We make crop-spraying equipment and sell it through farm dealers. They ask for a battery spraying drone, a multicopter with folding arms, for fields that a tractor can't enter.

1. Carry 16 L of spray (16 kg) in a tank that one person lifts out full, and empty it within one flight.
2. Fly 0.13 h fully loaded, with at most 4,800 W in loaded hover.
3. Use the pack our dealers stock: 44.4 V, 22 Ah, 6.4 kg, 174 × 117 × 238 mm. Its 40 × 10 mm blade plug points down, its centre 19.5 mm off one broad face and its root 141.5 mm above the base.
4. Weigh at most 22.6 kg with the pack but no liquid.
5. Fold, with tank and blades on, to 1,400 × 750 × 900 mm for a pick-up bed. One person folds it and changes tank and pack without tools.
6. Spray a strip at least 3.5 m wide from 2 m above the crop.
7. Hold its height over the crop, sense obstacles ahead and behind, keep position and heading along strips, and show the pilot the view ahead, also at dusk.
8. Work outdoors in wet, fertiliser and spray; IP65.
9. Survive a landing at three times its full weight.
10. Let a dealer change an arm, a motor or a nozzle with hand tools.
11. We plan 2,000 a year. Factory cost without the pack: €3,200 at most.

We assemble, paint, machine and test in house. Regular suppliers cover welding, sheet metal, forgings, castings, extrusions, thermoformed, blown, rotationally and injection moulded plastics, composites, rubber, printed parts, circuit boards and standard components.

The designer's answer:

**What the air has to carry**

The parts add up to 24.4 kg with the pack, so the full aircraft weighs 40.4 kg. Six rotors then hover at 40.4 × 9.81 / 6 = 66 N each. I estimate 147 N each at full thrust, which is 2.2 times the weight. These two loads size the arms, hinges and pods.

**How many rotors, and how large**

| Option with equal disc area | Rotor | Verdict |
|---|---|---|
| Four | 933 mm | If one stops, the other three can't balance |
| **Six** | 762 mm | With one and its opposite stopped, four carry 99 N each, below the 147 N peak but at about 3.5 N m against a rated 2.6, and without yaw control; whether they last to a landing has to be tested |
| Eight | 660 mm | Two more motors, controllers, pods and hinges, against the cost aim |

The blade tips sweep 761 mm, or 0.455 m². Ideal hover power is 66^1.5 / √(2 × 1.225 × 0.455) = 508 W. With an assumed 70% for the rotor and 88% for the drive, six take about 4,950 W. Six 660 mm rotors would take about 5,700 W. Neighbouring side rotors stand 808 mm apart, so the tips clear by 47 mm.

Shaft power in hover is about 508 / 0.7 = 725 W, or 2.3 N m at an estimated 3,000 rpm. The direct-drive 100 rpm/V outrunner is rated at 2.6 N m, with a peak of 5.5. At that peak it draws 5.5 / 0.0955 = 58 A from an 80 A controller.

**Folding six arms round a tank**

A side arm is 628 mm long. If it hung straight down from a hinge 525 to 579 mm above the ground, it would strike the ground. The side arms therefore fold level, the rear ones forward over the front ones. Their axes lie 54 mm apart in height, which leaves 14 mm between the 40 mm tubes. The 428 mm centre arms do hang down, and their pods stay about 62 mm off the ground.

With the blades folded along the arms, the package is about 1,260 × 660 × 812 mm.

**Locking an arm by hand**

At full thrust a side hinge carries 147 × 0.628 = 92 N m. An over-centre lever is quicker, but it needs setting and adds pieces. I choose a fluted sleeve on an M48 × 3 thread. It wedges two half noses together on a 3° taper and takes up its own wear, with 3.5 mm of draw left. The price is five to six turns for each arm. Its hold under vibration has to be tested.

The tube is 40 × 37 mm carbon. At the mouth of its root it sees 147 × 0.566 = 83 N m, over 1,683 mm³: 49 MPa. A 30 mm tube with the same wall would bend 2.5 times as far.

With a casting's pockets, the arm root's tongue would reach about 142 MPa at full thrust, against 64 in hover, and die-cast A380 yields at about 160. The root is therefore forged in 6061-T6 with a solid tongue. That costs more, but leaves at least 276 / 142 = 1.9 against yield, an estimate to be tested; fatigue has to be worked out.

**Two bodies, two beams, one hole for the tank**

A carbon plate frame would be light, but it needs separate housings to reach IP65. Two moulded bodies are frame and housing at once, and at 2,000 a year they suit the cost aim better. Two 50 × 30 × 2 mm aluminium box beams join them and leave the middle open. The tank's shoulder rests on the beams and its sump hangs between the legs. Once its hose is pulled off the self-sealing outlet, it lifts straight out, held only by its weight. A thumb latch must also hold it against bounces and gusts; its place has to be worked out.

Three front rotors at full thrust bend the pair of beams by at most 147 × (0.726 + 2 × 0.404) = 225 N m. That is about 28 MPa in each.

The pack drops into a ribbed well in the rear body and plugs into a floating-contact socket with a thumb latch.

**Blades that fold and still hold**

At 4,500 rpm a 0.064 kg blade, with its centre of mass 155 mm out, pulls 0.064 × 471² × 0.155 = 2.2 kN. Its M6 bolt is therefore held at both ends, by hub and top plate. The bolt clamps a steel bush, on which the blade turns under a wave washer's friction. The nylon eye carries about 14 MPa on average; its peak and fatigue still need a sum and an overspeed test.

**Spray and landing gear**

Four 110-015 nozzles give about 0.59 L/min each at 3 bar. That empties 16 L in 6.8 minutes of the 7.8. They hang in pairs under the front side rotors, the outer ones 1.7 m apart.

A landing at three times full weight puts 40.4 × 9.81 × 3 / 4 = 297 N on each leg. The skid lies 82 mm outside the point where the brace holds the leg, so the leg bends with 24 N m. In 18 × 1.2 mm tube that is 98 MPa, against 276 MPa yield. The skids' foam sleeves are centred 105 mm beyond the legs, so the same tube sees 297 × 0.105 = 31 N m there, or 125 MPa.

**Pieces, materials, processes**

| Pieces | Material | Process, and what it asks |
|---|---|---|
| Bodies, hinge blocks, lock sleeves, leg sockets, tees, yokes, blades | PA6-GF30 | Injection moulding; draft, cored or ribbed sections, bores reamed afterwards |
| Covers | ASA | Injection moulding; screw wells along the draw |
| Arm clips, hose clips | PA6 | Injection moulding; jaws that spring |
| Arm roots | Aluminium 6061-T6 | Forging; solid tongue, with faces, taper, thread and bores machined |
| Pods, bell caps, hubs | Aluminium A380 | Die casting; 2° draft on most walls, fits machined |
| Beams, legs, skids, booms | Aluminium 6061-T6 | Sawn; straight pieces only |
| Brackets, tray, backing plates | Aluminium 5052-H32 | Laser-cut, some bent |
| Hub plates | Aluminium 5052-H32 | Stamped; 12,000 a year pay for a die |
| Tank | HDPE | Blow moulding; filler mouths milled open |
| Caps | PP | Injection moulding; threads cut on the lathe |
| Lead seals; cover gaskets | Silicone; foam | Pressed; die-cut, the front one from tape |

Bought: motor kits, controllers, carbon tubes, bearings, battery socket, pump, flow meter, nozzles, radars, camera, satellite and radio units, and fasteners.

**Current, signals and liquid across the hinges**

Full thrust draws 6 × 58 = 348 A. Two pairs of 16 mm² cable share it, one to a power board in each body. The pack's socket bears 350 A for only 3 s, pump and electronics included, so the flight controller must cap thrust. Each motor lead passes its hinge through a slit seal and runs inside the tube, where two loose turns pay out what folding takes. The 8 mm spray hose passes under the pivot, so folding takes no length from it.

Three radars sit on the leg braces and look ahead, back and down. Two satellite antennas give position and heading. A camera with two lamps sits under the nose.

**Assembly and service**

Bodies slide onto the beams, then come leg sockets, hinge blocks, clips and landing gear. Radars, pump and boards follow. Each pod is built on the bench and clamped to its tube. Booms, hoses and avionics come next, then covers, tank and pack; propellers go on last, and the pack must be out while they do, which the model's order doesn't show yet. To change an arm, a dealer opens its pod, unplugs the lead at the controller and draws the pivot pin; for a rear side arm the pack and rear cover come off first, for a front side arm its spray hose. A motor comes off with its pod. A nozzle is held by one cross screw and its push-in hose.

**Check against the brief**

| Need | Verdict |
|---|---|
| 16 L, lifted out by one person | 17.4 kg full, with the handle raised to about 1.24 m to clear the beams: strain on one person to be assessed; fill volume to be tested |
| Emptied in one flight | 6.8 min by calculation; to be tested |
| 0.13 h loaded | Hover alone needs 644 of the pack's 977 Wh; to be tested |
| 4,800 W in hover | Missed by estimate: about 4,950 W; 22.6 kg would give 4,950 × (38.6 / 40.4)^1.5 = 4,620 W, only 4% under the limit, on assumed efficiencies and without pump and electronics; to be measured |
| Stocked pack | Well and socket follow its sizes, with 0.15 mm a side at the foot; tolerances, and the ledge that the latch needs, to be checked on dealers' packs |
| 22.6 kg | Missed: 24.4 kg, 8% over; 1.8 kg must come off, and what tank latch, larger hinge blocks with their washers and second stop add. Pods come first, as hover already takes 2.3 of the motors' rated 2.6 N m; where the rest can be saved is still open |
| Folded size | Met: about 1,260 × 660 × 812 mm, within 1,400 × 750 × 900 |
| No tools for folding, tank or pack | Sleeves, latch and hose work by hand; sleeve torque to be measured |
| 3.5 m strip | To be tested |
| Height, obstacles, heading, view | Units fitted; to be tested |
| IP65, spray and fertiliser | Gaskets, plugs and valves fitted, but windings lie open to the cooling air: their coating and sealed bearings must be specified; to be tested |
| Landing at three times weight | Tubes at up to 125 MPa if all four feet land together; uneven landings, sockets and tees to be tested |
| Dealer repairs | Met |
| 2,000 a year | Moulds and dies suit it; machining and assembly hours to be worked out |
| €3,200 | Not costed yet, to be done before moulds and dies are ordered; six rotors, moulded bodies and die-cast pods serve it, forged arm roots don't |

Weak spots for now, all estimates to be tested:

- At full thrust the most loaded screw of a side hinge sees up to 1.7 kN against 1.4 kN of preload, so the block lifts about 0.1 mm there. The block must grow round its screws, whose wells have no room for wider sleeve flanges; on these, stiffer washers must hold 1.7 × 1.25 = 2.1 kN. How much the nylon bears has to be tested.
- A rotor can rise 12 mm as the bodies flex. The resonance has to be worked out, and the bodies' webs stiffened if it upsets flight control.
- There is no wired stop: the radio disarms the motors, and pulling the pack cuts all power. With the radio dead, that means reaching between turning blades, so a second, separate radio stop must cut all six throttles; its guard against tripping in flight has to be worked out.

The tank latch, the larger hinge blocks with their washers, the second stop and the weight to be saved are not in the model that follows yet. Tank, hinges and motor stop hold up its release for any flight; weight and power hold up its sale through your dealers.

design.py (build123d, millimetres) builds the pieces and their assembly, and ends with product, the parts list, where each made piece names the folder of its shop programs. Its other words: bodies: what moves as one, the first standing still; joins: how the copies of a body hold; joints: a tree, each at 0 in the pose drawn; stops: copies that meet at the end of a range; followers: pushed along until they touch; cables: drawn only; order: each copy with the way it comes from, and how far; show: about six seconds of the product at work; limbs: a latch, tab or flap that bends as part of its piece; yearly: how many are made in a year; spec: the ratings, loads, sizes and flows of such a product; drives: what moves each axis; tools: tool points with their payload; balances: it walks, flies, swims or balances. Part 1 of 4:

FILE: design.py
"""Agricultural spraying hexacopter: 16 L drop-in tank, six folding arms, 30 inch rotors. The nose points to -y."""

import math
from collections import defaultdict
from functools import cache
from itertools import combinations

from build123d import *


# Layout
SIDE_ROTOR_X, SIDE_ROTOR_Y, CENTRE_ROTOR_Y = 760, 404, 726
SIDE_HINGE_X, SIDE_HINGE_Y, CENTRE_HINGE_Y = 164, 207, 298
FRONT_ARM_Z, CENTRE_ARM_Z, REAR_ARM_Z = 525, 552, 579  # three levels, so that the side arms fold across one another
SIDE_ARM = math.hypot(SIDE_ROTOR_X - SIDE_HINGE_X, SIDE_ROTOR_Y - SIDE_HINGE_Y)
CENTRE_ARM = CENTRE_ROTOR_Y - CENTRE_HINGE_Y
SWEEP = math.degrees(math.atan2(SIDE_ROTOR_Y - SIDE_HINGE_Y, SIDE_ROTOR_X - SIDE_HINGE_X))
SIDE_FOLD, CENTRE_FOLD, BLADE_FOLD, BLADE_LEAD, BLADE_LAG = 103, 90, 90, 111, 109
FRONT, REAR = -1, 1
DRAFT, CAST_DRAFT = 0.6, 2
PILOT_2, CLEAR_2, PILOT_3, CLEAR_3, PILOT_4, CLEAR_4, CLEAR_5 = 1.8, 2.6, 2.3, 3.3, 3.3, 4.5, 5.5

# Bodies and beams
BODY_X, FLOOR_Z, FLOOR, PANEL_Y = 135, 494, 3, 258
BAY_Y = {FRONT: -84, REAR: 72}
WALL, SEAT_WALL, RIB, RIB_Z = 3.2, 4.2, 2.4, 506
NOSE, BROW, FRONT_RIM_Z, RIM_KNEE_Y, REAR_RIM_Z = (0, -305, 616), (90, -279, 610), 559, -168, 606
CHIN_Y, CHIN_Z, BROW_Z, CHEEK_X, CHEEK_Z = 236, 520, 584, 64, 554
LOUVRE_X, LOUVRE_Y = (58, 70, 82, 94), -270
BEAM_X, BEAM_W, BEAM_H, BEAM_WALL, BEAM_Y = 115, 30, 50, 2, 150
BEAM_GAP, BEAM_SEAL = 1, (1.5, 3)  # round a beam where it enters a body, and the foam tape in that gap
FRAME_BOLT_X, BEAM_SLEEVE, FRAME_WASHER = 119, (8, 1.2), (5.3, 15, 1.2)  # each frame bolt runs in a sleeve that dowels socket, body and beam
BEAM_SLEEVE_HOLE = BEAM_SLEEVE[0] + 0.3
BEAM_PINCH, FRAME_SPRINGS = 0.5, (5.2, 15, 2.2)  # the sleeve is short by more than the stack's scatter of 0.45, and disc springs keep 1.7 kN on the nylon, 14 MPa
BEAM_Z = FLOOR_Z + FLOOR
BEAM_TOP = BEAM_Z + BEAM_H
SPAR_X, LEDGE_X, RIBS_X, FRONT_RIBS_Y, REAR_RIBS_Y = 70, 12, (-35, 0, 35), (-232, -140, -108), (210, 232)
TIE_Y, TIE_Z = -196, 540  # the web between the front side arms
NOSE_WEB_X = (21, 28)  # at the panel and at the tie: two webs flank the front centre arm's backing plate and run on under the brow
SHELF_Z, SHELF_T, SHELF_DEPTH, SHELF_HALF = 594, 3.2, 28, 45  # a level rib across the rear panel, over the centre arm, leads its push to the spars
WEEPS, WEEP_D = {FRONT: [(85, -213), (17, -186)], REAR: [(18, 221), (103, 197)]}, 4  # each is shut from below by an umbrella valve
VENTS, VENT_HEAD, VENT_STEM = {FRONT: (17, -207), REAR: (110, 175)}, (8, 2.5), (WEEP_D + 0.4, 2.2)  # a bay breathes through a membrane plug in a hole like a weep's
LIMBERS, LIMBER_W = [(RIBS_X[2], -188), *((x, y) for x in (8, 44) for y in FRONT_RIBS_Y[1:])], 4  # gaps in the ribs lead all water round the front board to its weeps
AERIALS, AERIAL_STUD, AERIAL_BOSS, AERIAL_L = {FRONT: (-20, -124), REAR: (-116.5, 177.5)}, (8, 12), 13, 50  # the radio's two, ahead of the sump and behind it; M8 x 1
GUIDE_X, GUIDE_DEPTH, GUIDE_PLAY, GUIDE_LEAD = 68, 18, 2, 10
WEB, WEB_SADDLE_Z, WEB_NOTCH_Z = 4.8, 573, 536  # the webs that carry a rear side arm to the battery's well
WELL_X, WELL_Y, WELL_CORNER, WELL_WALL = 87.6, 194, 13.5, 4.2
WELL_RIBS_X, WELL_RIBS_Y, WELL_PLAY, WELL_RIB_Z = (-55, 55), (98, 172), 0.15, 598  # ribs that guide the pack
GASKET, GASKET_GAP, COVER_WALL = 2.4, 1.6, 2.5  # closed-cell foam, squeezed by a third
FRONT_COVER = [(0, -305, 617), (90, -279, 611), (117.5, -221, 585), (135, -168, 560), (135, -85, 560), (75, -141, 675), (0, -157, 696)]
NOSE_SCREW, FLANK_SCREW, BEAM_SCREW = (50, -272, 614), (106, -203, 580), (123, -110, BEAM_TOP)
REAR_SCREWS = [(99, 226)]
REAR_COVER = [(135, 72), (135, 124), (186, 184), (170, 238), (100, 260)]
COLLAR_Z, HOOD_Z = 629, 645
BOARD_Y, BOARD_Z, BOARD_L, BOARD_W, BOARD_T, BOARD_HOLE_X = {FRONT: -167, REAR: 222}, 511, 130, 42, 2, 60
MOTOR_PLUGS, AUX_PLUG, INLET = [(-48, 12.5), (-22, 12.5), (48, 12.5)], (24, 12.5), (12, -13)  # on the boards
SIGNAL_PLUG, PUMP_PLUG, METER_PLUG = (0, 1), (22, 1), (32, 1)
LINK_D, LINK_DUCT, SIGNAL_DUCT, COAX_DUCT, PUMP_LEAD_D = 8, (110, 540.5), (104, 543), (104, 539.5), 5  # x and z at which leads run through the beams
TRAY_Y, TRAY_Z, TRAY_T, TRAY_SIZE, TRAY_HOLES = -167, 570, 1.5, (144, 112), (58, 48)
PUMP_AT, PUMP_FEET, METER_AT, METER_FEET, SPLITTER_AT = (-4, 148), (32, 30), (62, 146), 17, (62, 211)
CAMERA_Z, CAMERA_Y, CAMERA_SCREW, CAMERA_EAR = 487, -272, (17, -222), (42, -224, 480)
CLIP_Y, CLIP_T, CLIP_SCREW_Y, CLIP_SCREW_Z, CLIP_BASE, CLIP_MOUTH, CLIP_JAW = 103, 14, 12.5, (508, 534), 4, 37, 3.7
JAW_ROOT, JAW_OPEN = (17.6, 13), 3.6  # where a clip's jaw leaves its bracket, from the tube's axis, and how far the tube springs it open

# Arm hinges: u runs out along the arm, w the way it folds, t along the pivot
TUBE_D, TUBE_WALL, TUBE_START = 40, 1.5, 22
ROOT_START, ROOT_FLOOR_W, HEEL_W = 18, 7, 41  # the floor of the tube's seat, and the heel that stops a centre arm
BLOCK_BASE, BLOCK_FACE, BLOCK_HALF, BLOCK_FOLD_SIDE, FORK_FLOOR, FORK_BACK, FORK_HALF = -40, 16, 27, 26, -36, -14, 12.2
PIVOT_W, PIVOT_D, KNUCKLE_D, PIN_HEAD, PIN_GRIP, TONGUE_HALF = 17, 8, 17, 13, 26.65, 12.45
LOCK_D, LOCK_MINOR, LOCK_PITCH, NOSE_END, THREAD_START, ROOT_END, LOCK_TRAVEL = 48, 44.75, 3, 39, 44, 62, 24
CONE_D, CONE, LOCK_DRAW = 48.7, 3, 3.5  # the taper on which the sleeve wedges nose and root together; the draw left takes up 0.37 of diameter
TUBE_SEAT, DOWEL_U, DOWEL, POD_KEY_X, KEY_HOLE = TUBE_D + 0.1, 31, (4, 6), -79, 4.1  # a dowel clocks the tube in its root, a screw the pod on the tube
SLEEVE_START, SLEEVE_L, SLEEVE_D, SLEEVE_FLUTES = BLOCK_FACE + LOCK_DRAW, 63, 56, 20
SIDE_BOLTS = [(w, t) for w in (-19.5, 1) for t in (-19.3, 19.3)]
CENTRE_BOLTS = [(w, t) for w in (-9, 18.3) for t in (-7.5, 7.5)]
# Flanged steel sleeves limit the nylon's creep. They are 0.3 shorter than block and wall, 8.4 at the lower screws and 8 at the upper, which scatter by 0.2; a conical washer keeps each screw's 1.4 kN
SCREW_SLEEVE, SHORT_SLEEVE, SLEEVE_FLANGE, SLEEVE_HOLE, HINGE_WASHER = (4.2, 6, 8.1), 7.7, (9, 1), 6.2, (4.3, 9, 1.2)
SEAT_CORD, SEAT_GROOVE, SEAT_BEND = 1.5, (2, 1.15), 5  # an O-ring 48 x 1.5 in a block's back runs round all five holes of its seat
SIDE_SEAT_RING, CENTRE_SEAT_RING = (-24.6, 9.4, -24.4, 24.4), (-14.4, 23.6, -22.4, 22.4)
PIVOT_BOSS, PIVOT_CORE = 15, PIVOT_D - 0.6  # a boss round the pivot runs through each cored cheek
SIDE_BACKING_W, SIDE_BACKING_HALF, CENTRE_BACKING_W, CENTRE_BACKING_HALF = (-23.2, 24), 25, (-24, 25), 18
SIDE_LEAD_W, CENTRE_LEAD_W, LEAD_HOLE, SPIGOT_D, BACKING_T = -3, 5, 16, 20.75, 5  # a motor lead goes in from the body, its bullet plugs first
LEAD_D, COAX_D, COAX_W, SEAL_GRIP = 8, 1.8, 5.3, 0.88  # a seal's hole is this share of its lead
ANTENNA_U, ANTENNA_W, ANTENNA_SCREW, ANTENNA_FOOT, ANTENNA_POST_H = -21, 8.9, 12, 4, 45
ANTENNA_STUD = (8, 8)  # M8 x 1
HOSE_CLIP_U, HOSE_D = 262, 8

# Motor pods: origin on the rotor axis, level with the tube's axis
POD_D, DECK_Z, DECK, POD_BOTTOM, COVER_BOTTOM, POD_WALL = 89, 10, 3, -13, -22, 2.8
CLAMP_END, TUBE_END, CLAMP_R, CLAMP_GAP, CLAMP_SCREWS = -100, -57, 23.5, 0.4, [(x, y) for x in (-93, -81) for y in (-27, 27)]
POD_FLANK = [(28.5, 77), (28.5, 42, 40), (38, 22)]  # across the arm, and along it from the rotor's axis
FLANK_CORE, FLANK_WEB, FLANK_CORE_DRAFT = [(25.5, 74, 2), (25.5, 36.5, 2), (0, 52)], 3, 3  # the flanks are cored from below
COVER_SCREWS = [(37, 0), (-18.5, 32), (-18.5, -32)]
TOWER_D, TOWER_TOP, STATOR_Z, STATOR_D, STATOR_H = 32, 38.5, 16, 81, 20
SHAFT_D, BEARING_D, BEARING_W, BEARING_Z = 12, 24, 6, (7, 30)  # bearing 6901
RING_Z, RING_BORE, BELL_TOP = (12, 40), 81.8, 48
VANES, VANE_W, VANE_START = 16, 4, 24  # under the bell's cap they draw air in below the ring, through the windings and out above it
HUB_SCREWS, PLATE_SCREW_X, PLATE_THREAD, BLADE_X = [(x, y) for x in (-13, 13) for y in (-15, 15)], 13.5, 7, 35
PAD_Z, PAD_W, HUB_BOSS, WASHER_T, SHIM_T, BLADE_ROOT_T, BLADE_EYE_D, HUB_PLATE_T = 58, 22, (19, 8.4), 2, 1, 9.3, 30, 3
BLADE_HEEL = 0.2 - BLADE_EYE_D / 2
BOLT_D, BLADE_BUSH = 6, (6.2, 10, 14)  # the bolt clamps the bush hard between hub and plate; the blade turns on it, pinched by a wave washer
BLADE_Z = PAD_Z + WASHER_T + BLADE_ROOT_T / 2
HUB_PLATE_Z = PAD_Z + BLADE_BUSH[2]
# Stations from the pivot: span, leading and trailing edge, their heights, thickness
BLADE = [(6, 13, -13, 0, 0, 9), (18, 13, -14, 0.2, -0.3, 8.9), (34, 13.5, -21, 1.8, -4, 7.6), (55, 15, -37, 4, -11, 5.8), (78, 17, -45, 5, -14, 4.9), (110, 17, -43, 4.8, -11, 4.4),
         (168, 15, -35, 4.4, -6.5, 3.6), (238, 13, -26, 3.8, -3.4, 2.8), (308, 11, -17, 3, -1.5, 2.1), (345.5, 8, -11, 2.4, -0.4, 1.7)]
AEROFOIL = [(0, 0), (0.3, 2), (1, 0)]  # poles of the section: share of the chord, share of the thickness
LAMP_X, LAMP_Z, LAMP_SIZE = -57.2, -23.6, (22, 22, 10)

# Spray booms
BOOM_SCREW_Y, BOOM_ROOT_END, ROD_D, ROD_WALL, ROD_Z = 17, -67, 12, 1.5, (-165, -40)
YOKE_X, YOKE_TOP, YOKE_END = 96, -131, -231
YOKE_BACK, YOKE_BELLY = [(0, -171), (24, -173), (YOKE_X + 9, -205)], [(0, -190), (26, -192), (YOKE_X - 18, -214.5), (YOKE_X - 14.5, YOKE_END), (YOKE_X + 9, YOKE_END)]
TEE_Z, TEE_PAD, ROD_SCREW_Z, ROD_CLIP_SCREW, CLIP_W = -168, -13, (-138, -55), 11.5, 7
YOKE_HALF, YOKE_HUB, YOKE_SCREW = 7.8, (33, 0.6), (24, -186)  # the arms are moulded in one with the hub, which stands proud of them
NOZZLE_SCREW, NOZZLE_LUG, LUG_PLAY, NOZZLE_PAD = (10, 6), (14, 6, 10), 0.15, 9.5  # a nozzle's lug stands in a slot of the yoke, and a cross screw pins it there

# Landing gear
LEG_D, LEG_WALL, LEG_Y, LEG_LEAN, SKID_X, SKID_Y, FOAM_D, FOAM_L = 18, 1.2, 117, 20, 275, 300, 36, 158
SKID_Z, BRACE_Z, FOOT_FLANGE, FOOT_BOLT_Y, SOCKET_L, SOCKET_GRIP = FOAM_D / 2, 244, 5, 20, 70, 34
TEE_D, TEE_GAP, TEE_EAR, TEE_BOSS, TEE_SEAT, SKID_TEE_RUN, BRACE_TEE_RUN, TEE_BRANCH, FOAM_BORE = 24, 0.3, 13.5, 7.3, 6.2, 19, 23, 42, 17.5
SOCKET_INSERT, GUSSET_T, GUSSET_TOP, GUSSET_TAB = (4, 5.7), 2, 56, (20, 32)
RADAR_TILT, SADDLE_X, SADDLE_T, SADDLE_SCREW, BRACKET_T, BRACKET_W, RADAR_UP, RADAR_SLOTS, BRACKET_FOOT = 7, 20, 10.5, 13, 4, 84, 26, (36, 20), (-25, 26)

# Tank and battery
TANK_WALL, TANK_MID, TANK_EDGE, SUMP_BLEND, NECK_BLEND = 2.75, -6, 7, 3, 2
TANK_TOP = [(0, -150.5, 700), (77, -134, 679), (0, -111, 754), (66, -80, 748), (0, TANK_MID, 758), (66, TANK_MID, 754), (135, -58, 705), (137, TANK_MID, 708), (134, 67, 703), (62, 69, 750), (0, 70.5, 753),
            (137, TANK_MID, 566), (134, 67, 602), (0, 70.5, 602), (131, -79, 560), (131, -76, BEAM_TOP), (131, 12, BEAM_TOP), (133, 50, 578)]
SUMP = [(28, -70, 8), (38, -78, 8), (62, -77, 10), (75, -62, 10), (76, -42, 12), (80, -32, 12), (81, TANK_MID, 200), (80, 20, 12), (76, 30, 12), (75, 52, 10), (60, 67, 10)]
SUMP_Z, FUNNEL_Z, OUTLET_D, OUTLET_Z = 180, 152, 44, 124
FUNNEL, FUNNEL_MOUTH = [(58, -77), (80, -56), (80, 46), (58, 67)], 0.4
NECK_PITCH, NECK_THREAD, THREAD_SINK, THREAD_PLAY, THREAD_Z, NECK_TURNS = 5, 2.2, 0.7, 0.3, -13, 1.5  # the root lies that far under the neck, and the flanks overlap by 1.9
NECK_D, NECK_TILT, NECK_X, NECK_Z, FILLER_D = 104, 27, 129, 781, 84
NECK_RIB = (9, -29.5, 3)  # radius, top and height of the rib under each tether
HANDLE_X, HANDLE_Z, HANDLE_BEND = 52, 803, 18
VALLEY = [(57.7, 14.5, 755.6), (61.6, 11.2, 765)]  # between handle and neck
HANDLE = [(-8, -13, 6), (8, -13, 6), (9, 0, 50), (8, 13, 6), (-8, 13, 6), (-9, 0, 50)]
CAP_D, CAP_SEAT, CAP_TOP, CAP_SKIRT, CAP_SCALLOPS, VENT_Z, RING_H, TETHER_PIN = 115.5, 3.5, 6.2, -17, 8, -6, 11, (63, -23)
SWIVEL_D, SWIVEL_TOP = 12, CAP_TOP + 2.4  # the collar on which a cap turns in its tether
DRAIN_CAP_Z, DRAIN_CAP_H, DRAIN_AF, DRAIN_TURN = 107.5, 34, 52, 35
BATTERY, BATTERY_Y, BATTERY_BODY = (174, 117, 238), 135, 184  # 12S 22 Ah pack
PLUG, PLUG_PLAY, PLUG_LEAD = (40, 10, 14), 1.4, 2  # the socket's contacts float within that play
LATCH_Y, LATCH_Z, LATCH_T, LATCH_W, LATCH_HOOK, LATCH_PULL = 226, 636, 3, 30, 3.5, 10  # the socket's sprung thumb latch, which hooks over a ledge on the pack
PACK_NOSE_Y, PACK_NOSE_Z, PACK_LEDGE = 223, 684, (227.5, 660)
SOCKET_Y, SOCKET_SCREW_X, SOCKET_Z, SOCKET_BASE, SOCKET_TOP_SIZE, SOCKET_STUD_Z = 213, 35, 614, 6, (26, 203, 240), 600
BRIDGE_POST, BRIDGE_T = (74, 224), 4

X, Y, Z = Vector(1, 0, 0), Vector(0, 1, 0), Vector(0, 0, 1)
CUT, KEEP = Mode.SUBTRACT, Mode.INTERSECT
SIDES = (1, -1)


def tan(degrees):
    return math.tan(math.radians(degrees))


def polar(radius, degrees):
    return radius * math.cos(math.radians(degrees)), radius * math.sin(math.radians(degrees))


def rect(x0, x1, y0, y1):
    return [(x0, y0), (x1, y0), (x1, y1), (x0, y1)]


def both(points):
    """An outline or a set of points with its mirror image across x = 0."""
    return [*points, *((-p[0], *p[1:]) for p in reversed(points) if p[0])]


def inset(points, by):
    """A polygon with each side moved inward."""
    turn = math.copysign(1, sum(a[0] * b[1] - a[1] * b[0] for a, b in zip(points, points[1:] + points[:1])))
    moved = []
    for before, p, after in zip(points[-1:] + points[:-1], points, points[1:] + points[:1]):
        m, n = (Z.cross(Vector(*b[:2]) - Vector(*a[:2])).normalized() * turn for a, b in ((before, p), (p, after)))
        q = Vector(*p[:2]) + (m + n) * (by / (1 + m.dot(n)))
        hollow = m.cross(n).Z * turn < 0
        moved.append((q.X, q.Y, *(max(r + (by if hollow else -by), 0.3) for r in p[2:])))
    return moved


def outline(points, z=0.0):
    """A closed wire through (x, y) corners; (x, y, r) is a corner with that radius."""
    runs, edges = [], []
    for before, p, after in zip(points[-1:] + points[:-1], points, points[1:] + points[:1]):
        corner = Vector(*p[:2], z)
        m, n = ((Vector(*q[:2], z) - corner).normalized() for q in (before, after))
        half, r = math.radians(m.get_angle(n)) / 2, p[2] if len(p) > 2 else 0
        runs.append((corner + m * (r / math.tan(half)), corner + (m + n).normalized() * (r / math.sin(half) - r) if r else None, corner + n * (r / math.tan(half))))
    for (a, middle, b), following in zip(runs, runs[1:] + runs[:1]):
        if middle is not None:
            edges.append(Edge.make_three_point_arc(a, middle, b))
        if (following[0] - b).length > 1e-6:
            edges.append(Edge.make_line(b, following[0]))
    return Wire(edges)


def radiused(points, r):
    return [(*p[:2], r) for p in points]


def prism(points, z0, z1, draft=0.0, on=Plane.XY):
    """A polygon drawn at z0 and extruded to z1, narrowing by the draft (widening, if that is negative)."""
    if not draft:
        return on * Solid.extrude(Face(outline(points, z0)), Z * (z1 - z0))
    return on * Solid.make_loft([outline(points, z0), outline(inset(points, abs(z1 - z0) * tan(draft)), z1)], ruled=True)


def slab(points, z0, z1, parting=0.0, draft=1.0, on=Plane.XY):
    """A prism from z0 to z1 that is widest at a mould's parting and drafted both ways."""
    return on * Solid.make_loft([outline(inset(points, abs(z - parting) * tan(draft)), z) for z in (z0, parting, z1)], ruled=True)


def rod(start, way, length, d, draft=0.0):
    """A round from start along way, narrowing by the draft."""
    plane = Plane(origin=start, z_dir=way)
    return Solid.make_cone(d / 2, d / 2 - length * tan(draft), length, plane) if draft else Solid.make_cylinder(d / 2, length, plane)


def turned(profile, start=(0, 0, 0), way=Z):
    """An (r, height) profile revolved about the axis from start along way."""
    return Plane(origin=start, z_dir=way) * Solid.revolve(Plane.XZ * Face(outline(profile)), 360, Axis.Z)


def blind(start, way, depth, d):
    """A drilled hole that ends in the drill's point."""
    return turned([(0, 0), (d / 2, 0), (d / 2, depth), (0, depth + 0.3 * d)], start, way)


def block(x0, x1, y0, y1, z0, z1):
    return Solid.make_box(abs(x1 - x0), abs(y1 - y0), abs(z1 - z0), Plane(origin=(min(x0, x1), min(y0, y1), min(z0, z1))))


def bounded(planes):
    """The convex body behind these planes, each a point and its outward normal."""
    solid = block(-900, 900, -900, 900, -900, 1200)
    for point, normal in planes:
        solid = solid.split(Plane(origin=point, z_dir=normal), keep=Keep.BOTTOM)
    return solid


def facets(corners):
    """The planes of the convex body between these corners, each a point and its outward normal."""
    corners, planes = [Vector(p) for p in corners], []
    for a, b, c in combinations(corners, 3):
        normal = (b - a).cross(c - a)
        for n in (normal.normalized(), -normal.normalized()) if normal.length > 1e-6 else ():
            if all((p - a).dot(n) < 1e-6 for p in corners) and all(n.dot(m) < 1 - 1e-9 for _, m in planes):
                planes.append((a, n))
    return planes


def faceted(corners, wall=0.0, r=0.0):
    """The convex body between these corners, its faces moved in by wall and its edges rounded to r less wall."""
    solid = bounded([(point - n * max(r, wall), n) for point, n in facets(corners)])
    return solid.offset_3d([], r - wall, kind=Kind.ARC) if r else solid


def hexagon(across, turn=0):
    return [polar(across / math.sqrt(3), turn + 60 * k) for k in range(6)]


def obround(length, width):
    return radiused(rect(-length / 2, length / 2, -width / 2, width / 2), width / 2)


def corners(x, y):
    return [(i * x, j * y) for i in SIDES for j in SIDES]


def moved(points, x, y):
    return [(p[0] + x, p[1] + y, *p[2:]) for p in points]


def rib(a, b, z0, z1, thick=RIB):
    """A drafted rib that stands on the line from a to b."""
    run = Vector(*b) - Vector(*a)
    return prism(rect(0, run.length, -thick / 2, thick / 2), z0, z1, DRAFT, Plane(origin=(*a, 0), x_dir=run, z_dir=Z))


# ---------------------------------------------------------------- bodies, beams and covers
def side_hinge(end, side):
    """A side arm's hinge: x out along the arm, y the way it folds, z along the pivot."""
    c, s = polar(1, SWEEP)
    u, w = Vector(side * c, end * s, 0), Vector(side * s, -end * c, 0)
    return Plane(origin=(side * SIDE_HINGE_X, end * SIDE_HINGE_Y, FRONT_ARM_Z if end == FRONT else REAR_ARM_Z), x_dir=u, z_dir=u.cross(w))


def centre_hinge(end):
    return Plane(origin=(0, end * CENTRE_HINGE_Y, CENTRE_ARM_Z), x_dir=Y * end, z_dir=(Y * end).cross(-Z))


def at(origin, z_dir=Z, x_dir=None):
    return Plane(origin=origin, z_dir=z_dir, x_dir=x_dir)


def on(plane, *point):
    return plane.from_local_coords(Vector(*point))


def hinge_corner(end, side, w):
    return on(side_hinge(end, side), BLOCK_BASE, w, 0)


SEAT_HALF = 28
FLANK = (Vector(*BROW[:2]) - Vector(hinge_corner(FRONT, 1, -SEAT_HALF).X, hinge_corner(FRONT, 1, -SEAT_HALF).Y)).normalized()
PANEL_X = BROW[0] + FLANK.X / FLANK.Y * (-PANEL_Y - BROW[1])


def upright(point, normal, wall, depth):
    """An upright wall's outer face (depth 0), or its drafted inner face (depth 1)."""
    n = Vector(normal).normalized()
    return Vector(point) - n * (wall * depth), n - Z * (tan(DRAFT) * depth)


def sloping(a, b, c, depth):
    """A downward face through three points, moved in by the wall."""
    n = (Vector(b) - Vector(a)).cross(Vector(c) - Vector(a)).normalized()
    n = n if n.Z < 0 else -n
    return Vector(a) - n * (WALL * depth), n


def below_rim(end, lift=0.0):
    if end == REAR:
        return block(-400, 400, -50, 400, 400, REAR_RIM_Z + lift)
    line = [(-600, NOSE[2]), NOSE[1:], BROW[1:], (RIM_KNEE_Y, FRONT_RIM_Z), (50, FRONT_RIM_Z)]
    return prism([(50, 400), (-600, 400), *moved(line, 0, lift)], -400, 400, on=Plane.YZ)


@cache
def tub(end, depth):
    """A body's outer form (depth 0) or its room (depth 1), up to above the rim."""
    flanks = [upright((side * BROW[0], -end * BROW[1], BROW_Z), (-side * FLANK.Y, -end * FLANK.X, 0), WALL, depth) for side in SIDES]
    lid = (Vector(0, 0, 630), Z)
    faces = [(Vector(0, 0, FLOOR_Z + FLOOR * depth), -Z), lid, *flanks, upright((0, BAY_Y[end], BEAM_TOP), -Y * end, WALL, depth), upright((0, end * PANEL_Y, CENTRE_ARM_Z), Y * end, SEAT_WALL, depth),
             sloping((0, end * PANEL_Y, CHIN_Z), (1, end * PANEL_Y, CHIN_Z), (0, end * CHIN_Y, FLOOR_Z), depth)]
    for side in SIDES:
        faces += [upright((side * BODY_X, 0, BEAM_TOP), X * side, WALL, depth), upright(hinge_corner(end, side, 0), side_hinge(end, side).x_dir, SEAT_WALL, depth)]
    form = bounded(faces)
    if end == FRONT:
        back = (Vector(0, -PANEL_Y + 14, 0), Y)
        fronts = [(Vector(NOSE) - n * (WALL * depth), n - Z * 0.05) for n in (Vector(side * (BROW[1] - NOSE[1]), -BROW[0], 0).normalized() for side in SIDES)]
        brow = bounded([lid, back, *flanks, *fronts, *(sloping((0, NOSE[1], NOSE[2] - 2), (side * BROW[0], BROW[1], BROW[2] - 2), (0, -PANEL_Y, BROW_Z), depth) for side in SIDES)])
        cheeks = [bounded([lid, back, (Vector(0, 0, CHIN_Z + 6), -Z), *flanks, *fronts, sloping((side * BROW[0], BROW[1], BROW[2] - 2), (side * CHEEK_X, -284, BROW[2] - 2), (side * PANEL_X, -PANEL_Y, CHEEK_Z), depth),
                           upright((side * CHEEK_X, -PANEL_Y, BROW_Z), (-side, -0.5, 0), WALL, depth)]) for side in SIDES]
        form = form.fuse(brow, *cheeks)
    return form


def post(x, y, top, d=8.6):
    """A tall screw post on a body's floor."""
    return rod((x, y, top), -Z, top - FLOOR_Z - 1, d, -DRAFT)


def post_core(x, y, top, d=8.6):
    return rod((x, y, top - 13), -Z, top - 13 - FLOOR_Z, d - 4, -DRAFT)


def pilot(x, y, top, depth=10.5, d=PILOT_3):
    return rod((x, y, top), -Z, depth, d)


def seat_holes(plane, bolts, lead_w):
    """Start, direction, diameter and depth of the holes in a wall for a hinge block's screw sleeves and spigot."""
    return [(on(plane, BLOCK_BASE, w, t), -plane.x_dir, d, SEAT_WALL + 0.5) for w, t, d in (*((w, t, SLEEVE_HOLE) for w, t in bolts), (lead_w, 0, SPIGOT_D + 0.25))]


def beam_windows(end):
    return [block(side * (BEAM_X - BEAM_W / 2 - BEAM_GAP), side * (BEAM_X + BEAM_W / 2 + BEAM_GAP), BAY_Y[end], BAY_Y[end] + end * 5, BEAM_Z, BEAM_TOP + BEAM_GAP) for side in SIDES]


def clip_holes(end):
    return [(Vector(side * BODY_X, end * CLIP_Y + i * CLIP_SCREW_Y, z), X * side) for side in SIDES for i in SIDES for z in CLIP_SCREW_Z]


def drilled_holes(end):
    seats = [hole for side in SIDES for hole in seat_holes(side_hinge(end, side), SIDE_BOLTS, SIDE_LEAD_W)]
    return seats + [(at, -out, CLEAR_4, WALL + 2) for at, out in clip_holes(end)]


def aerial_thread(end):
    return (*AERIALS[end], FLOOR_Z), Z, *AERIAL_STUD


def leg_bolts(end):
    return [(side * FRAME_BOLT_X, end * LEG_Y + i * FOOT_BOLT_Y) for side in SIDES for i in SIDES]


def web(start, way, edge, thick):
    """A drafted rib that runs from start along way; edge lists distances and heights of its top."""
    plane = Plane(origin=(*tuple(start)[:2], 0), x_dir=way, z_dir=Z)
    first, last = edge[0][0], edge[-1][0]
    return plane * (rib((first, 0), (last, 0), BEAM_Z - 1, max(p[1] for p in edge) + 1, thick) & prism([(first - 1, FLOOR_Z), (first - 1, edge[0][1]), *edge[1:-1], (last + 1, edge[-1][1]), (last + 1, FLOOR_Z)], -9, 9, on=Plane.XZ))


def ledge(z, length, tail):
    """The top of a rib on which a backing plate stands, behind a finger, until its screws are in."""
    back = SEAT_WALL + BACKING_T + 0.6
    return [(1, z - 0.2), (back, z - 0.2), (back + 0.3, z + 3), (back + 2.8, z + 3), (back + 3.4, tail), (length, tail)]


def arm_webs(end, side):
    """What leads a side arm's moment away from its seat: in front a tie across the floor to the other arm, and at the rear three webs to the battery's well, whose back wall ties left to right."""
    inward, foot = -side_hinge(end, side).x_dir, side_hinge(end, side).origin.Z - SIDE_BACKING_HALF
    if end == FRONT:
        fore = hinge_corner(end, side, -27)
        tie = Vector(side * SPAR_X, TIE_Y, fore.Z) - fore
        return [web(fore, tie, [(1, 553), (10, 553), (tie.length, TIE_Z)], WEB - 0.6), web(hinge_corner(end, side, 26.4), inward, [(1, 553), (8, 553), (16, 530), (36, RIB_Z + 14)], RIB + 0.6),
                web(hinge_corner(end, side, 10), inward, ledge(foot, 18, foot), RIB)]
    top, aft = REAR_RIM_Z - 1, hinge_corner(end, side, -28)
    tie = Vector(side * (WELL_X - WELL_CORNER + 1), WELL_Y + 1.5, aft.Z) - aft
    return [web(aft, tie, [(1, top), (9, top), (30, WEB_SADDLE_Z, 22), (tie.length, WEB_SADDLE_Z)], WEB + 0.8),
            web(hinge_corner(end, side, 0), inward, ledge(foot, 39, foot), WEB - 0.6),
            web(hinge_corner(end, side, 26.8), inward, [(1, top), (10, top), (19, WEB_NOTCH_Z), (46.5, WEB_NOTCH_Z)], WEB)]


def tank_guide(end, side):
    fin = prism(rect(side * GUIDE_X - 1.6, side * GUIDE_X + 1.6, FLOOR_Z + 1, BEAM_TOP - 5), -end, end * GUIDE_DEPTH, DRAFT, Plane.XZ.offset(-BAY_Y[end]))
    lead_in = prism([(BAY_Y[end] - end * depth, z) for depth, z in ((0.5, BEAM_TOP), (0.5, BEAM_TOP - 5), (GUIDE_DEPTH + 1, BEAM_TOP - 5 - 3 * GUIDE_LEAD), (GUIDE_DEPTH + 1, BEAM_TOP))], -99, 99, on=Plane.YZ)
    return fin.cut(prism(inset(both(SUMP), -GUIDE_PLAY), FLOOR_Z, BEAM_TOP + 1), lead_in)


def body_shell(end, ribs):
    """What both bodies share: the shell, its ribs, the seats of hinges, beams and board, and the tank's guides."""
    with BuildPart() as shell:
        add(tub(end, 0) & below_rim(end))
        add(tub(end, 1), mode=CUT)
        ledges = [web((side * LEDGE_X, end * PANEL_Y), -Y * end, ledge(CENTRE_ARM_Z - CENTRE_BACKING_W[1], 14, RIB_Z + 12), RIB + 0.3) for side in SIDES]
        for stiffener in (*ribs, *ledges):
            add(stiffener & tub(end, 0.5))
        for side in SIDES:
            add(arm_webs(end, side))
            add(rod((side * BOARD_HOLE_X, BOARD_Y[end], BOARD_Z), -Z, BOARD_Z - BEAM_Z + 1, 7, -DRAFT))
            add(pilot(side * BOARD_HOLE_X, BOARD_Y[end], BOARD_Z, 13), mode=CUT)
            add(tank_guide(end, side))
        add([prism(rect(at.X - out.X * (BODY_X - BEAM_X - BEAM_W / 2 - 0.1), at.X - out.X * 2, at.Y - 5, at.Y + 5), BEAM_Z - 1, at.Z + 5, DRAFT) for at, out in clip_holes(end) if at.Z == CLIP_SCREW_Z[1]])
        add([rod(at, way, depth, d) for at, way, d, depth in seat_holes(centre_hinge(end), CENTRE_BOLTS, CENTRE_LEAD_W)], mode=CUT)
        add(beam_windows(end), mode=CUT)
        add([rod((x, y, FLOOR_Z), Z, FLOOR, BEAM_SLEEVE_HOLE) for x, y in leg_bolts(end)] + [rod((x, y, FLOOR_Z), Z, FLOOR, WEEP_D) for x, y in (*both(WEEPS[end]), VENTS[end])], mode=CUT)
        add(rod((*AERIALS[end], BEAM_Z - 1), Z, AERIAL_STUD[1] - FLOOR + 1, AERIAL_BOSS, DRAFT))
        add(rod((*AERIALS[end], FLOOR_Z + AERIAL_STUD[1]), -Z, AERIAL_STUD[1], AERIAL_STUD[0] - 1.5, DRAFT), mode=CUT)
    return shell.part


FRONT_POSTS = [*((x, TRAY_Y + y, TRAY_Z) for x, y in corners(*TRAY_HOLES)), *both([FLANK_SCREW])]
REAR_POSTS = [(x, y, REAR_RIM_Z) for x, y in both(REAR_SCREWS)]
FRONT_PORTS, REAR_PORTS, PORT_D = [(-17, -207), (-78.5, -124), (-48, -97)], [(-88, 215), (88, 215), (-101.5, 172.5)], 10  # one for each lead to camera, radars, pump and meter
UNDER_SCREWS = [*((PUMP_AT[0] + x, PUMP_AT[1] + y) for x, y in corners(*PUMP_FEET)), *((METER_AT[0] + i * METER_FEET, METER_AT[1]) for i in SIDES), SPLITTER_AT]
BATTERY_Z = BEAM_Z + 7


def louvres():
    fins = [prism(rect(side * x - 1.4, side * x + 1.4, FLOOR_Z + 3, CHEEK_Z - 1), CHIN_Y, -LOUVRE_Y, DRAFT, Plane.XZ) for side in SIDES for x in LOUVRE_X]
    hoods = [prism(rect(side * (LOUVRE_X[0] - 1.4), side * (LOUVRE_X[-1] + 1.4), CHEEK_Z - 3.4, CHEEK_Z - 0.6), PANEL_Y - 1, -LOUVRE_Y, DRAFT, Plane.XZ) for side in SIDES]
    edge = prism([(LOUVRE_Y, CHEEK_Z), (-PANEL_Y + 1, CHEEK_Z), (-PANEL_Y + 1, CHIN_Z), (-CHIN_Y - 1.5, FLOOR_Z + 3), (-PANEL_Y + 2, FLOOR_Z + 3)], -200, 200, on=Plane.YZ)
    return [piece & edge for piece in fins + hoods]


def nose_web(side):
    """It leads the centre arm's moment to the tie, and keeps the brow up against the cover; its top dips under the tray's leads."""
    start, stop = (Vector(side * x, y) for x, y in zip(NOSE_WEB_X, (-PANEL_Y, TIE_Y)))
    edge = [(NOSE[1] + PANEL_Y, NOSE[2]), (14, BROW[2]), (26, TRAY_Z), ((stop - start).length, TIE_Z - 1)]
    return web(start, stop - start, edge, WEB) & below_rim(FRONT, -1)


def make_front_body(drilled=True):
    inner = BEAM_X - BEAM_W / 2 - 2
    ribs = [*(rib((x, -PANEL_Y), (x, BAY_Y[FRONT]), BEAM_Z - 1, RIB_Z) for x in RIBS_X), *(rib((-inner, y), (inner, y), BEAM_Z - 1, RIB_Z) for y in FRONT_RIBS_Y),
            rib((-SPAR_X - 0.5, TIE_Y), (SPAR_X + 0.5, TIE_Y), BEAM_Z - 1, TIE_Z, WEB - 0.6), *map(nose_web, SIDES)]
    for side in SIDES:
        ribs += [rib((side * SPAR_X, -PANEL_Y), (side * SPAR_X, BAY_Y[FRONT]), BEAM_Z - 1, 578, RIB + 0.9) & prism([(-260, 490), (-80, 490), (-80, 516), (-160, 516), (TIE_Y + 4, TIE_Z + 1), (-244, 578), (-260, 578)], -200, 200, on=Plane.YZ),
                 rib((side * inner, -BEAM_Y - 5), (side * inner, BAY_Y[FRONT]), BEAM_Z - 1, RIB_Z + 15)]
    with BuildPart() as body:
        add(body_shell(FRONT, ribs))
        add(louvres())
        add([prism(moved(rect(-LIMBER_W / 2, LIMBER_W / 2, -LIMBER_W / 2, LIMBER_W / 2), x, y), BEAM_Z, RIB_Z + 1, -DRAFT) for x, y in both(LIMBERS)], mode=CUT)
        add([post(*p) for p in FRONT_POSTS])
        add([post_core(*p) for p in FRONT_POSTS] + [pilot(*p) for p in FRONT_POSTS], mode=CUT)
        for x, y, top in both([NOSE_SCREW]):
            add(rod((x, y, top), -Z, 24, 7, -DRAFT) & tub(FRONT, 0.5))
            add(pilot(x, y, top, 13), mode=CUT)
        for x, y in both([CAMERA_SCREW]):
            add(rod((x, y, BEAM_Z - 1), Z, 8, 7))
            add(rod((x, y, FLOOR_Z), Z, 8.5, PILOT_3), mode=CUT)
        add([rod((x, y, FLOOR_Z), Z, FLOOR, PORT_D) for x, y in FRONT_PORTS], mode=CUT)
        if drilled:
            add([rod(at, way, depth, d) for at, way, d, depth in (*drilled_holes(FRONT), aerial_thread(FRONT))], mode=CUT)
    return body.part


def well(grow, front=0):
    """The battery's well seen from above, from its open front."""
    cut = WELL_CORNER + grow * 0.6
    return both([(WELL_X + grow, front), (WELL_X + grow, WELL_Y + grow - cut), (WELL_X + grow - cut, WELL_Y + grow)])


def well_ribs():
    """Narrow upright ribs that hold the pack closer than the broad walls can."""
    x, y = BATTERY[0] / 2 + WELL_PLAY, BATTERY[1] / 2 + WELL_PLAY
    top = (WELL_RIB_Z - BATTERY_Z) * tan(DRAFT - 0.05)
    edge = [(0, BEAM_Z - 1), (2.8, BEAM_Z - 1), (2.8, WELL_RIB_Z + 7), (2.4, WELL_RIB_Z + 7), (top, WELL_RIB_Z)]
    crests = [*(((side * x, along), X * side) for side in SIDES for along in WELL_RIBS_Y), *(((along, BATTERY_Y + side * y), Y * side) for side in SIDES for along in WELL_RIBS_X)]
    return [at((*crest, 0), Z, out) * (prism(edge, -3, 3, on=Plane.XZ) & rib((-1, 0), (4, 0), BEAM_Z - 1, REAR_RIM_Z, 4)) for crest, out in crests]


def rear_shelf():
    half, back = PANEL_X - 2, PANEL_Y + SHELF_DEPTH
    plate = prism(rect(-half - 1, half + 1, SHELF_Z, SHELF_Z + SHELF_T), 1 - PANEL_Y, -back - 1, DRAFT, Plane.XZ)
    return plate & prism(both([(half, PANEL_Y - 1), (half, PANEL_Y + 2), (SHELF_HALF, back, 20)]), FLOOR_Z, REAR_RIM_Z)


def make_rear_body(drilled=True):
    top = REAR_RIM_Z - 2  # each spar rises to here between the panel and the bridge's post
    spar = prism([(190, 490), (260, 490), (260, top), (BRIDGE_POST[1], top), (BRIDGE_POST[1], 534), (190, 534)], -200, 200, on=Plane.YZ)
    ribs = [*(rib((x, WELL_Y + 2), (x, PANEL_Y), BEAM_Z - 1, RIB_Z) for x in RIBS_X), *(rib((-SPAR_X, y), (SPAR_X, y), BEAM_Z - 1, RIB_Z) for y in REAR_RIBS_Y),
            *(rib((side * SPAR_X, WELL_Y + 2), (side * SPAR_X, PANEL_Y), BEAM_Z - 1, top, WEB) & spar for side in SIDES),
            *(rib((-WELL_X - 2, y), (WELL_X + 2, y), BEAM_Z - 1, BATTERY_Z) for y in (105, 165))]
    bridge_posts = [(x, y, SOCKET_Z - BRIDGE_T) for x, y in both([BRIDGE_POST])]
    with BuildPart() as body:
        add(body_shell(REAR, ribs))
        walls = prism(well(WELL_WALL), BEAM_Z - 1, REAR_RIM_Z, DRAFT) - prism(well(0, -9), BEAM_Z - 1, REAR_RIM_Z, -DRAFT)
        add(walls & tub(REAR, 0.5))
        add([*well_ribs(), rear_shelf()])
        for side in SIDES:  # the cheeks that cradle the tank's shoulder
            cheek = prism(rect(side * (BODY_X - 7), side * (BODY_X - 3), BEAM_TOP + BEAM_GAP, 597), -BAY_Y[REAR] - 1, -20, DRAFT, Plane.XZ)
            add(cheek & prism([(22, BEAM_TOP), (80, BEAM_TOP), (80, 597), (70, 597), (52, 574), (22, BEAM_TOP + BEAM_GAP + 2.2)], -200, 200, on=Plane.YZ))
        add([post(*p, 11) for p in REAR_POSTS + bridge_posts])
        add([post_core(*p, 11.4) for p in REAR_POSTS + bridge_posts] + [pilot(*p) for p in REAR_POSTS + bridge_posts], mode=CUT)
        add([rod((x, y, BEAM_Z - 1), Z, 8, 8) for x, y in UNDER_SCREWS])
        add([rod((x, y, FLOOR_Z), Z, 8.5, PILOT_3) for x, y in UNDER_SCREWS], mode=CUT)
        add([rod((x, y, FLOOR_Z), Z, FLOOR, PORT_D) for x, y in REAR_PORTS], mode=CUT)
        add([rod((x, BATTERY_Y, FLOOR_Z), Z, FLOOR, 6) for x in (-70, 70)], mode=CUT)  # drains
        if drilled:
            add([rod(at, way, depth, d) for at, way, d, depth in (*drilled_holes(REAR), aerial_thread(REAR))], mode=CUT)
    return body.part


BRIDGE = radiused(both([(BRIDGE_POST[0] + 6, BRIDGE_POST[1] + 8), (BRIDGE_POST[0] + 6, BRIDGE_POST[1] - 8), (40, SOCKET_Y - 12)]), 4)
BRIDGE_WINDOW = moved(radiused(rect(-22, 22, -7.5, 7.5), 4), 0, SOCKET_Y)
SOCKET_SCREWS_AT = [(side * SOCKET_SCREW_X, BRIDGE_POST[1]) for side in SIDES]


def make_socket_bridge():
    with BuildPart() as bridge:
        add(prism(BRIDGE, 0, BRIDGE_T))
        add([prism(BRIDGE_WINDOW, 0, BRIDGE_T), *(rod((*p, 0), Z, BRIDGE_T, CLEAR_3) for p in both([BRIDGE_POST])), *(rod((*p, 0), Z, BRIDGE_T, 3) for p in SOCKET_SCREWS_AT)], mode=CUT)
    return bridge.part


def beam_holes():
    """Start, direction, diameter and depth of each hole in the left beam."""
    holes = [((FRAME_BOLT_X - BEAM_X, end * LEG_Y + i * FOOT_BOLT_Y, up * BEAM_H / 2), -Z * up, d, BEAM_WALL) for end in SIDES for i in SIDES for up, d in ((1, CLEAR_5), (-1, BEAM_SLEEVE_HOLE))]
    holes += [((BEAM_W / 2, end * CLIP_Y + i * CLIP_SCREW_Y, z - BEAM_Z - BEAM_H / 2), -X, PILOT_4, BEAM_WALL) for end in SIDES for i in SIDES for z in CLIP_SCREW_Z]
    return holes + [((BEAM_SCREW[0] - BEAM_X, end * BEAM_SCREW[1], BEAM_H / 2), -Z, PILOT_3, BEAM_WALL) for end in SIDES]


BEAM_SPACER, SPACER_LEAD = (*BEAM_SLEEVE, FOOT_FLANGE + FLOOR + BEAM_H - BEAM_WALL - BEAM_PINCH), 0.3  # from the washer to the beam's top wall, faced to length


def make_beam_spacer():
    d, wall, length = BEAM_SPACER
    with BuildPart() as spacer:
        with BuildSketch():
            Circle(d / 2)
            Circle(d / 2 - wall, mode=CUT)
        extrude(amount=length)
        chamfer(spacer.edges().filter_by(GeomType.CIRCLE).group_by(SortBy.RADIUS)[-1], SPACER_LEAD)
    return spacer.part


def make_side_beam():
    with BuildPart() as beam:
        with BuildSketch(Plane.XZ):
            Rectangle(BEAM_W, BEAM_H)
            Rectangle(BEAM_W - 2 * BEAM_WALL, BEAM_H - 2 * BEAM_WALL, mode=CUT)
        extrude(amount=BEAM_Y, both=True)
        add([rod(at, way, depth, d) for at, way, d, depth in beam_holes()], mode=CUT)
    return beam.part


@cache
def canopy(wall):
    """The front cover's facets, carried on downward past the rim."""
    rim = [(p, n) for p, n in facets(both(FRONT_COVER)) if n.Z > -0.01]
    return bounded([(p - n * wall, n) for p, n in rim] + [(Vector(0, 0, BEAM_TOP - 5), -Z)])


FRONT_COVER_SEATS, COVER_X = [(*NOSE_SCREW, 2), (*FLANK_SCREW, 2), (*BEAM_SCREW, 2)], BODY_X - 1.1


def make_front_cover():
    with BuildPart() as cover:
        add(canopy(0))
        add(canopy(COVER_WALL), mode=CUT)
        add(below_rim(FRONT, GASKET_GAP), mode=CUT)
        add(block(-COVER_X, COVER_X, -400, 0, 500, 800), mode=KEEP)  # a land along each side
        for x, y, z, seat in both(FRONT_COVER_SEATS):
            add(rod((x, y, z), Z, 70, 9.4, -DRAFT) & canopy(1))
            add([rod((x, y, z + seat), Z, 70, 6, -DRAFT), rod((x, y, z), Z, seat, CLEAR_3)], mode=CUT)
    return cover.part


FRONT_RIM = both([NOSE[:2], BROW[:2], tuple(hinge_corner(FRONT, 1, -SEAT_HALF))[:2], (BODY_X, RIM_KNEE_Y), (BODY_X, BAY_Y[FRONT])])
REAR_RIM = both([*well(0.2, BAY_Y[REAR])[2::-1], (BODY_X, BAY_Y[REAR]), (BODY_X, -RIM_KNEE_Y), tuple(hinge_corner(REAR, 1, -SEAT_HALF))[:2], (PANEL_X, PANEL_Y)])
GASKET_W = 4


def make_front_gasket():
    with BuildPart() as gasket:
        add(prism(FRONT_RIM, 540, 630))
        add(prism(inset(FRONT_RIM, GASKET_W), 540, 630), mode=CUT)
        add(below_rim(FRONT, GASKET), mode=KEEP)
        add(below_rim(FRONT), mode=CUT)
    return gasket.part


def make_rear_gasket():
    with BuildPart() as gasket:
        add(prism(REAR_RIM, 0, GASKET))
        add(prism(inset(REAR_RIM, GASKET_W), 0, GASKET), mode=CUT)
    return gasket.part


REAR_COVER_Z = REAR_RIM_Z + GASKET_GAP
WING_SCREWS = [tuple(on(side_hinge(REAR, 1), ANTENNA_U + i * ANTENNA_SCREW, ANTENNA_W, 0))[:2] for i in SIDES]
REAR_COVER_SEATS = [*((x, y, REAR_RIM_Z) for x, y in REAR_SCREWS), (BEAM_SCREW[0], -BEAM_SCREW[1], BEAM_TOP)]


@cache
def collar(wall):
    front, low = BAY_Y[REAR], REAR_COVER_Z - 6
    ring = faceted(both([(134, front, low), (128, 200, low), (96, 258, low), (128, front + 0.4, 616), (122, 200, 616), (92, 252, 616), (110, front + 1, COLLAR_Z), (108, 218, COLLAR_Z), (84, 242, COLLAR_Z)]), wall)
    hood = faceted(both([(54, 186, low), (54, 259, low), (42, 187, HOOD_Z), (42, 248, HOOD_Z), (46, 256, 630)]), wall)
    return ring.fuse(hood)


def battery_way():
    return prism(well(1, 40), REAR_RIM_Z - 8, HOOD_Z + 2, -DRAFT)


def socket_top(grow):
    half, front, back = SOCKET_TOP_SIZE
    return radiused(rect(-half - grow, half + grow, front - grow, back + grow), 2 + grow)

def make_rear_cover():
    with BuildPart() as cover:
        add(prism(both(REAR_COVER), REAR_COVER_Z, REAR_COVER_Z + 3, 1))
        add(collar(0) - block(-200, 200, 0, 300, 590, REAR_COVER_Z + 1))
        add(collar(COVER_WALL) - prism(well(4.2, 40), HOOD_Z + 2, REAR_RIM_Z - 8, DRAFT), mode=CUT)
        add(battery_way(), mode=CUT)
        for x, y, z in both(REAR_COVER_SEATS):
            add(rod((x, y, z), Z, 90, 9.4, -DRAFT) & collar(1).fuse(block(-200, 200, 0, 300, z, REAR_COVER_Z)))
            add([rod((x, y, z + 2), Z, 100, 6, -DRAFT), rod((x, y, z), Z, 2, CLEAR_3)], mode=CUT)
        for x, y in both(WING_SCREWS):
            add(rod((x, y, REAR_RIM_Z), Z, 2, 9.4))
            add([rod((x, y, REAR_RIM_Z + 2), Z, 9, 5), rod((x, y, REAR_RIM_Z), Z, 2, CLEAR_2)], mode=CUT)
        add(prism(socket_top(0.8), HOOD_Z - 4, HOOD_Z), mode=CUT)
    return cover.part


def folded_tube(end):
    """Where the left side arm of the other end crosses this end's clip, when folded: x and z."""
    hinge = side_hinge(-end, 1)
    c, s = polar(1, SIDE_FOLD)
    start, way = on(hinge, PIVOT_W * s, PIVOT_W * (1 - c), 0), hinge.x_dir * c + hinge.y_dir * s
    seat = start + way * ((end * CLIP_Y - start.Y) / way.Y)
    return seat.X - BODY_X, seat.Z


def clip_plane(end, side):
    return at((side * BODY_X, end * CLIP_Y, 0), Z, X * side)


def clip_bracket(end):
    x, z = folded_tube(end)
    if end == FRONT:
        return [(2, 500), (20, 500), (29, 540), (46, 554), (x - 21.5, z - 19), (x - 20.5, z - 8), (x - 20.5, z + 9), (24, 557), (2, 553)]
    return [(2, 500), (24, 500), (x - 20.5, z - 9), (x - 20.5, z + 8), (x - 21.5, z + 21), (46, 550), (30, 562), (22, 575), (2, 575)]


def arm_clip(end):
    """A C-clip on a waffled bracket; x runs out from the body's side."""
    x, z = folded_tube(end)
    bracket, seat, jaw = clip_bracket(end), TUBE_D / 2 + 0.12, CLIP_JAW
    reach = math.sqrt(seat**2 - (CLIP_MOUTH / 2) ** 2)
    with BuildPart() as clip:
        add(slab(bracket, -CLIP_T / 2, CLIP_T / 2, on=Plane.XZ))
        add(rod((x, -CLIP_T / 2, z), Y, CLIP_T, 2 * (seat + jaw)) & block(0, x + reach, -9, 9, z - 30, z + 30))
        for up in SIDES:  # lead-in lips
            add(prism([(x + reach - 1, z + up * CLIP_MOUTH / 2), (x + reach, z + up * CLIP_MOUTH / 2), (x + reach + 15, z + up * (seat + 2)), (x + reach + 15, z + up * (seat + 3.6)), (x + reach - 1, z + up * (CLIP_MOUTH / 2 + jaw + 0.3))],
                      -CLIP_T / 2, CLIP_T / 2, on=Plane.XZ))
        add([rod((x, 0, z), Y * side, CLIP_T / 2, 2 * seat, SIDE_FOLD - 90 - SWEEP) for side in SIDES], mode=CUT)  # the seat widens both ways, as the tube crosses it aslant
        add(slab(rect(-2, CLIP_BASE + 0.1, 499, bracket[-1][1] + 1), -CLIP_SCREW_Y - 5, CLIP_SCREW_Y + 5, draft=DRAFT, on=Plane.XZ) & block(0, 9, -30, 30, 490, 600))
        hollow = Face(outline(inset(bracket, 2.2))) - Face(Wire.make_circle(seat + jaw - 0.7, Plane(origin=(x, z, 0))))
        cells = [hollow & Face(outline(moved(rect(4.6, 12.3, 502.4, 509.6), 9.7 * i, 9.2 * j))) for i in range(8) for j in range(10)]
        for face in (f for cell in cells if cell for f in cell.faces() if f.area > 3.5 and f.area > 0.4 * f.outer_wire().length):
            add([Plane.XZ.offset(side * 1.5) * Solid.extrude(face, Z * side * CLIP_T) for side in SIDES], mode=CUT)
        add([rod((0, i * CLIP_SCREW_Y, h), X, 5, CLEAR_4) for i in SIDES for h in CLIP_SCREW_Z], mode=CUT)
    return clip.part


def make_front_arm_clip():
    return arm_clip(FRONT)


def make_rear_arm_clip():
    return arm_clip(REAR)


MODULE_X, MODULE_Y, MODULE_PLUG_Z = 49, 23, TRAY_Z + TRAY_T + 7  # their plugs face outward, over the tray's edges
MODULE_LENGTHS, MODULE_W, CONTROLLER_L = {"Power module": 38, "Radio receiver": 40, "Bus hub": 34, "RTK receiver": 40}, 34, 72


def make_avionics_tray():
    with BuildPart() as tray:
        with BuildSketch():
            RectangleRounded(*TRAY_SIZE, 8)
            with Locations(corners(*TRAY_HOLES)):
                Circle(CLEAR_3 / 2, mode=CUT)
        extrude(amount=TRAY_T)
    return tray.part


def make_power_board():
    with BuildPart() as board:
        with BuildSketch():
            Rectangle(BOARD_L, BOARD_W)
            with Locations(both([(BOARD_HOLE_X, 0)])):
                Circle(1.6, mode=CUT)
        extrude(amount=BOARD_T)
    return board.part


CAMERA_BRACKET_T, CAMERA_BRACKET_W, CAMERA_BRACKET_H = 2, 20, 22


def make_camera_bracket():
    x, t, r = CAMERA_EAR[0], CAMERA_BRACKET_T, CAMERA_BRACKET_T
    with BuildPart() as bracket:
        add(prism([(-x, -CAMERA_BRACKET_H), (-x, 0, r + t), (x, 0, r + t), (x, -CAMERA_BRACKET_H), (x - t, -CAMERA_BRACKET_H), (x - t, -t, r), (t - x, -t, r), (t - x, -CAMERA_BRACKET_H)],
                  -CAMERA_BRACKET_W / 2, CAMERA_BRACKET_W / 2, on=Plane.XZ))
        add([rod((side * CAMERA_SCREW[0], CAMERA_SCREW[1] - CAMERA_EAR[1], 0), -Z, t, CLEAR_3) for side in SIDES], mode=CUT)
        add(rod((-x, 0, CAMERA_EAR[2] - FLOOR_Z), X, 2 * x, CLEAR_3), mode=CUT)
    return bracket.part


# ---------------------------------------------------------------- arm hinges
def cone(u):
    return CONE_D / 2 + (NOSE_END - u) * tan(CONE), u


def cradle(u):
    return TUBE_D / 2 + 0.02 + (u - TUBE_START) * tan(DRAFT), u


def seat_ring(ring, grow=0.0):
    """The line on which a seat's O-ring lies, moved outward."""
    return inset(radiused(rect(*ring), SEAT_BEND), -grow)


def seat_groove(ring):
    width, depth = SEAT_GROOVE
    outer, inner = (prism(seat_ring(ring, side * width / 2), BLOCK_BASE, BLOCK_BASE + depth, on=Plane.YZ) for side in SIDES)
    return outer - inner


def hinge_fork(bolts, lead_w, fork_side):
    """What both hinge blocks share: the fork, the tapered half nose that cradles the tube, and the spigot."""
    with BuildPart() as fork:
        add(prism(radiused(rect(-BLOCK_HALF, BLOCK_FOLD_SIDE, -BLOCK_HALF, BLOCK_HALF), 4.5), BLOCK_BASE, BLOCK_FACE, DRAFT, Plane.YZ))
        add(prism([(BLOCK_FACE - 4.2, BLOCK_FOLD_SIDE + 1), (BLOCK_FACE + 1, BLOCK_FOLD_SIDE - 4.2), (BLOCK_FACE + 1, BLOCK_FOLD_SIDE + 1)], -30, 30), mode=CUT)
        nose = turned([cradle(BLOCK_FACE), cone(BLOCK_FACE), cone(NOSE_END - 1), (CONE_D / 2 - 1, NOSE_END), cradle(NOSE_END)], way=X)
        add(nose & prism(rect(-30, -0.02, -30, 30), BLOCK_FACE, NOSE_END, DRAFT, Plane.YZ))
        add(prism(rect(FORK_BACK, fork_side, -FORK_HALF, FORK_HALF), FORK_FLOOR, BLOCK_FACE, -DRAFT, Plane.YZ), mode=CUT)
        add(prism(rect(-22.8, FORK_BACK - 2.6, -FORK_HALF, FORK_HALF), BLOCK_BASE, BLOCK_FACE - 4, DRAFT, Plane.YZ), mode=CUT)
        add(rod((BLOCK_BASE, lead_w, 0), -X, 3, SPIGOT_D, 3))
        add([rod((FORK_FLOOR, w, t), -X, 9, d) for w, t, d in (*((w, t, SLEEVE_HOLE) for w, t in bolts), (lead_w, 0, LEAD_HOLE))], mode=CUT)
    return fork.part


ANTENNA_HOLES = [(ANTENNA_U - ANTENNA_SCREW, PILOT_2, 9.5), (ANTENNA_U + ANTENNA_SCREW, PILOT_2, 9.5), (ANTENNA_U, 3.5, 16)]  # the middle one passes an MMCX plug
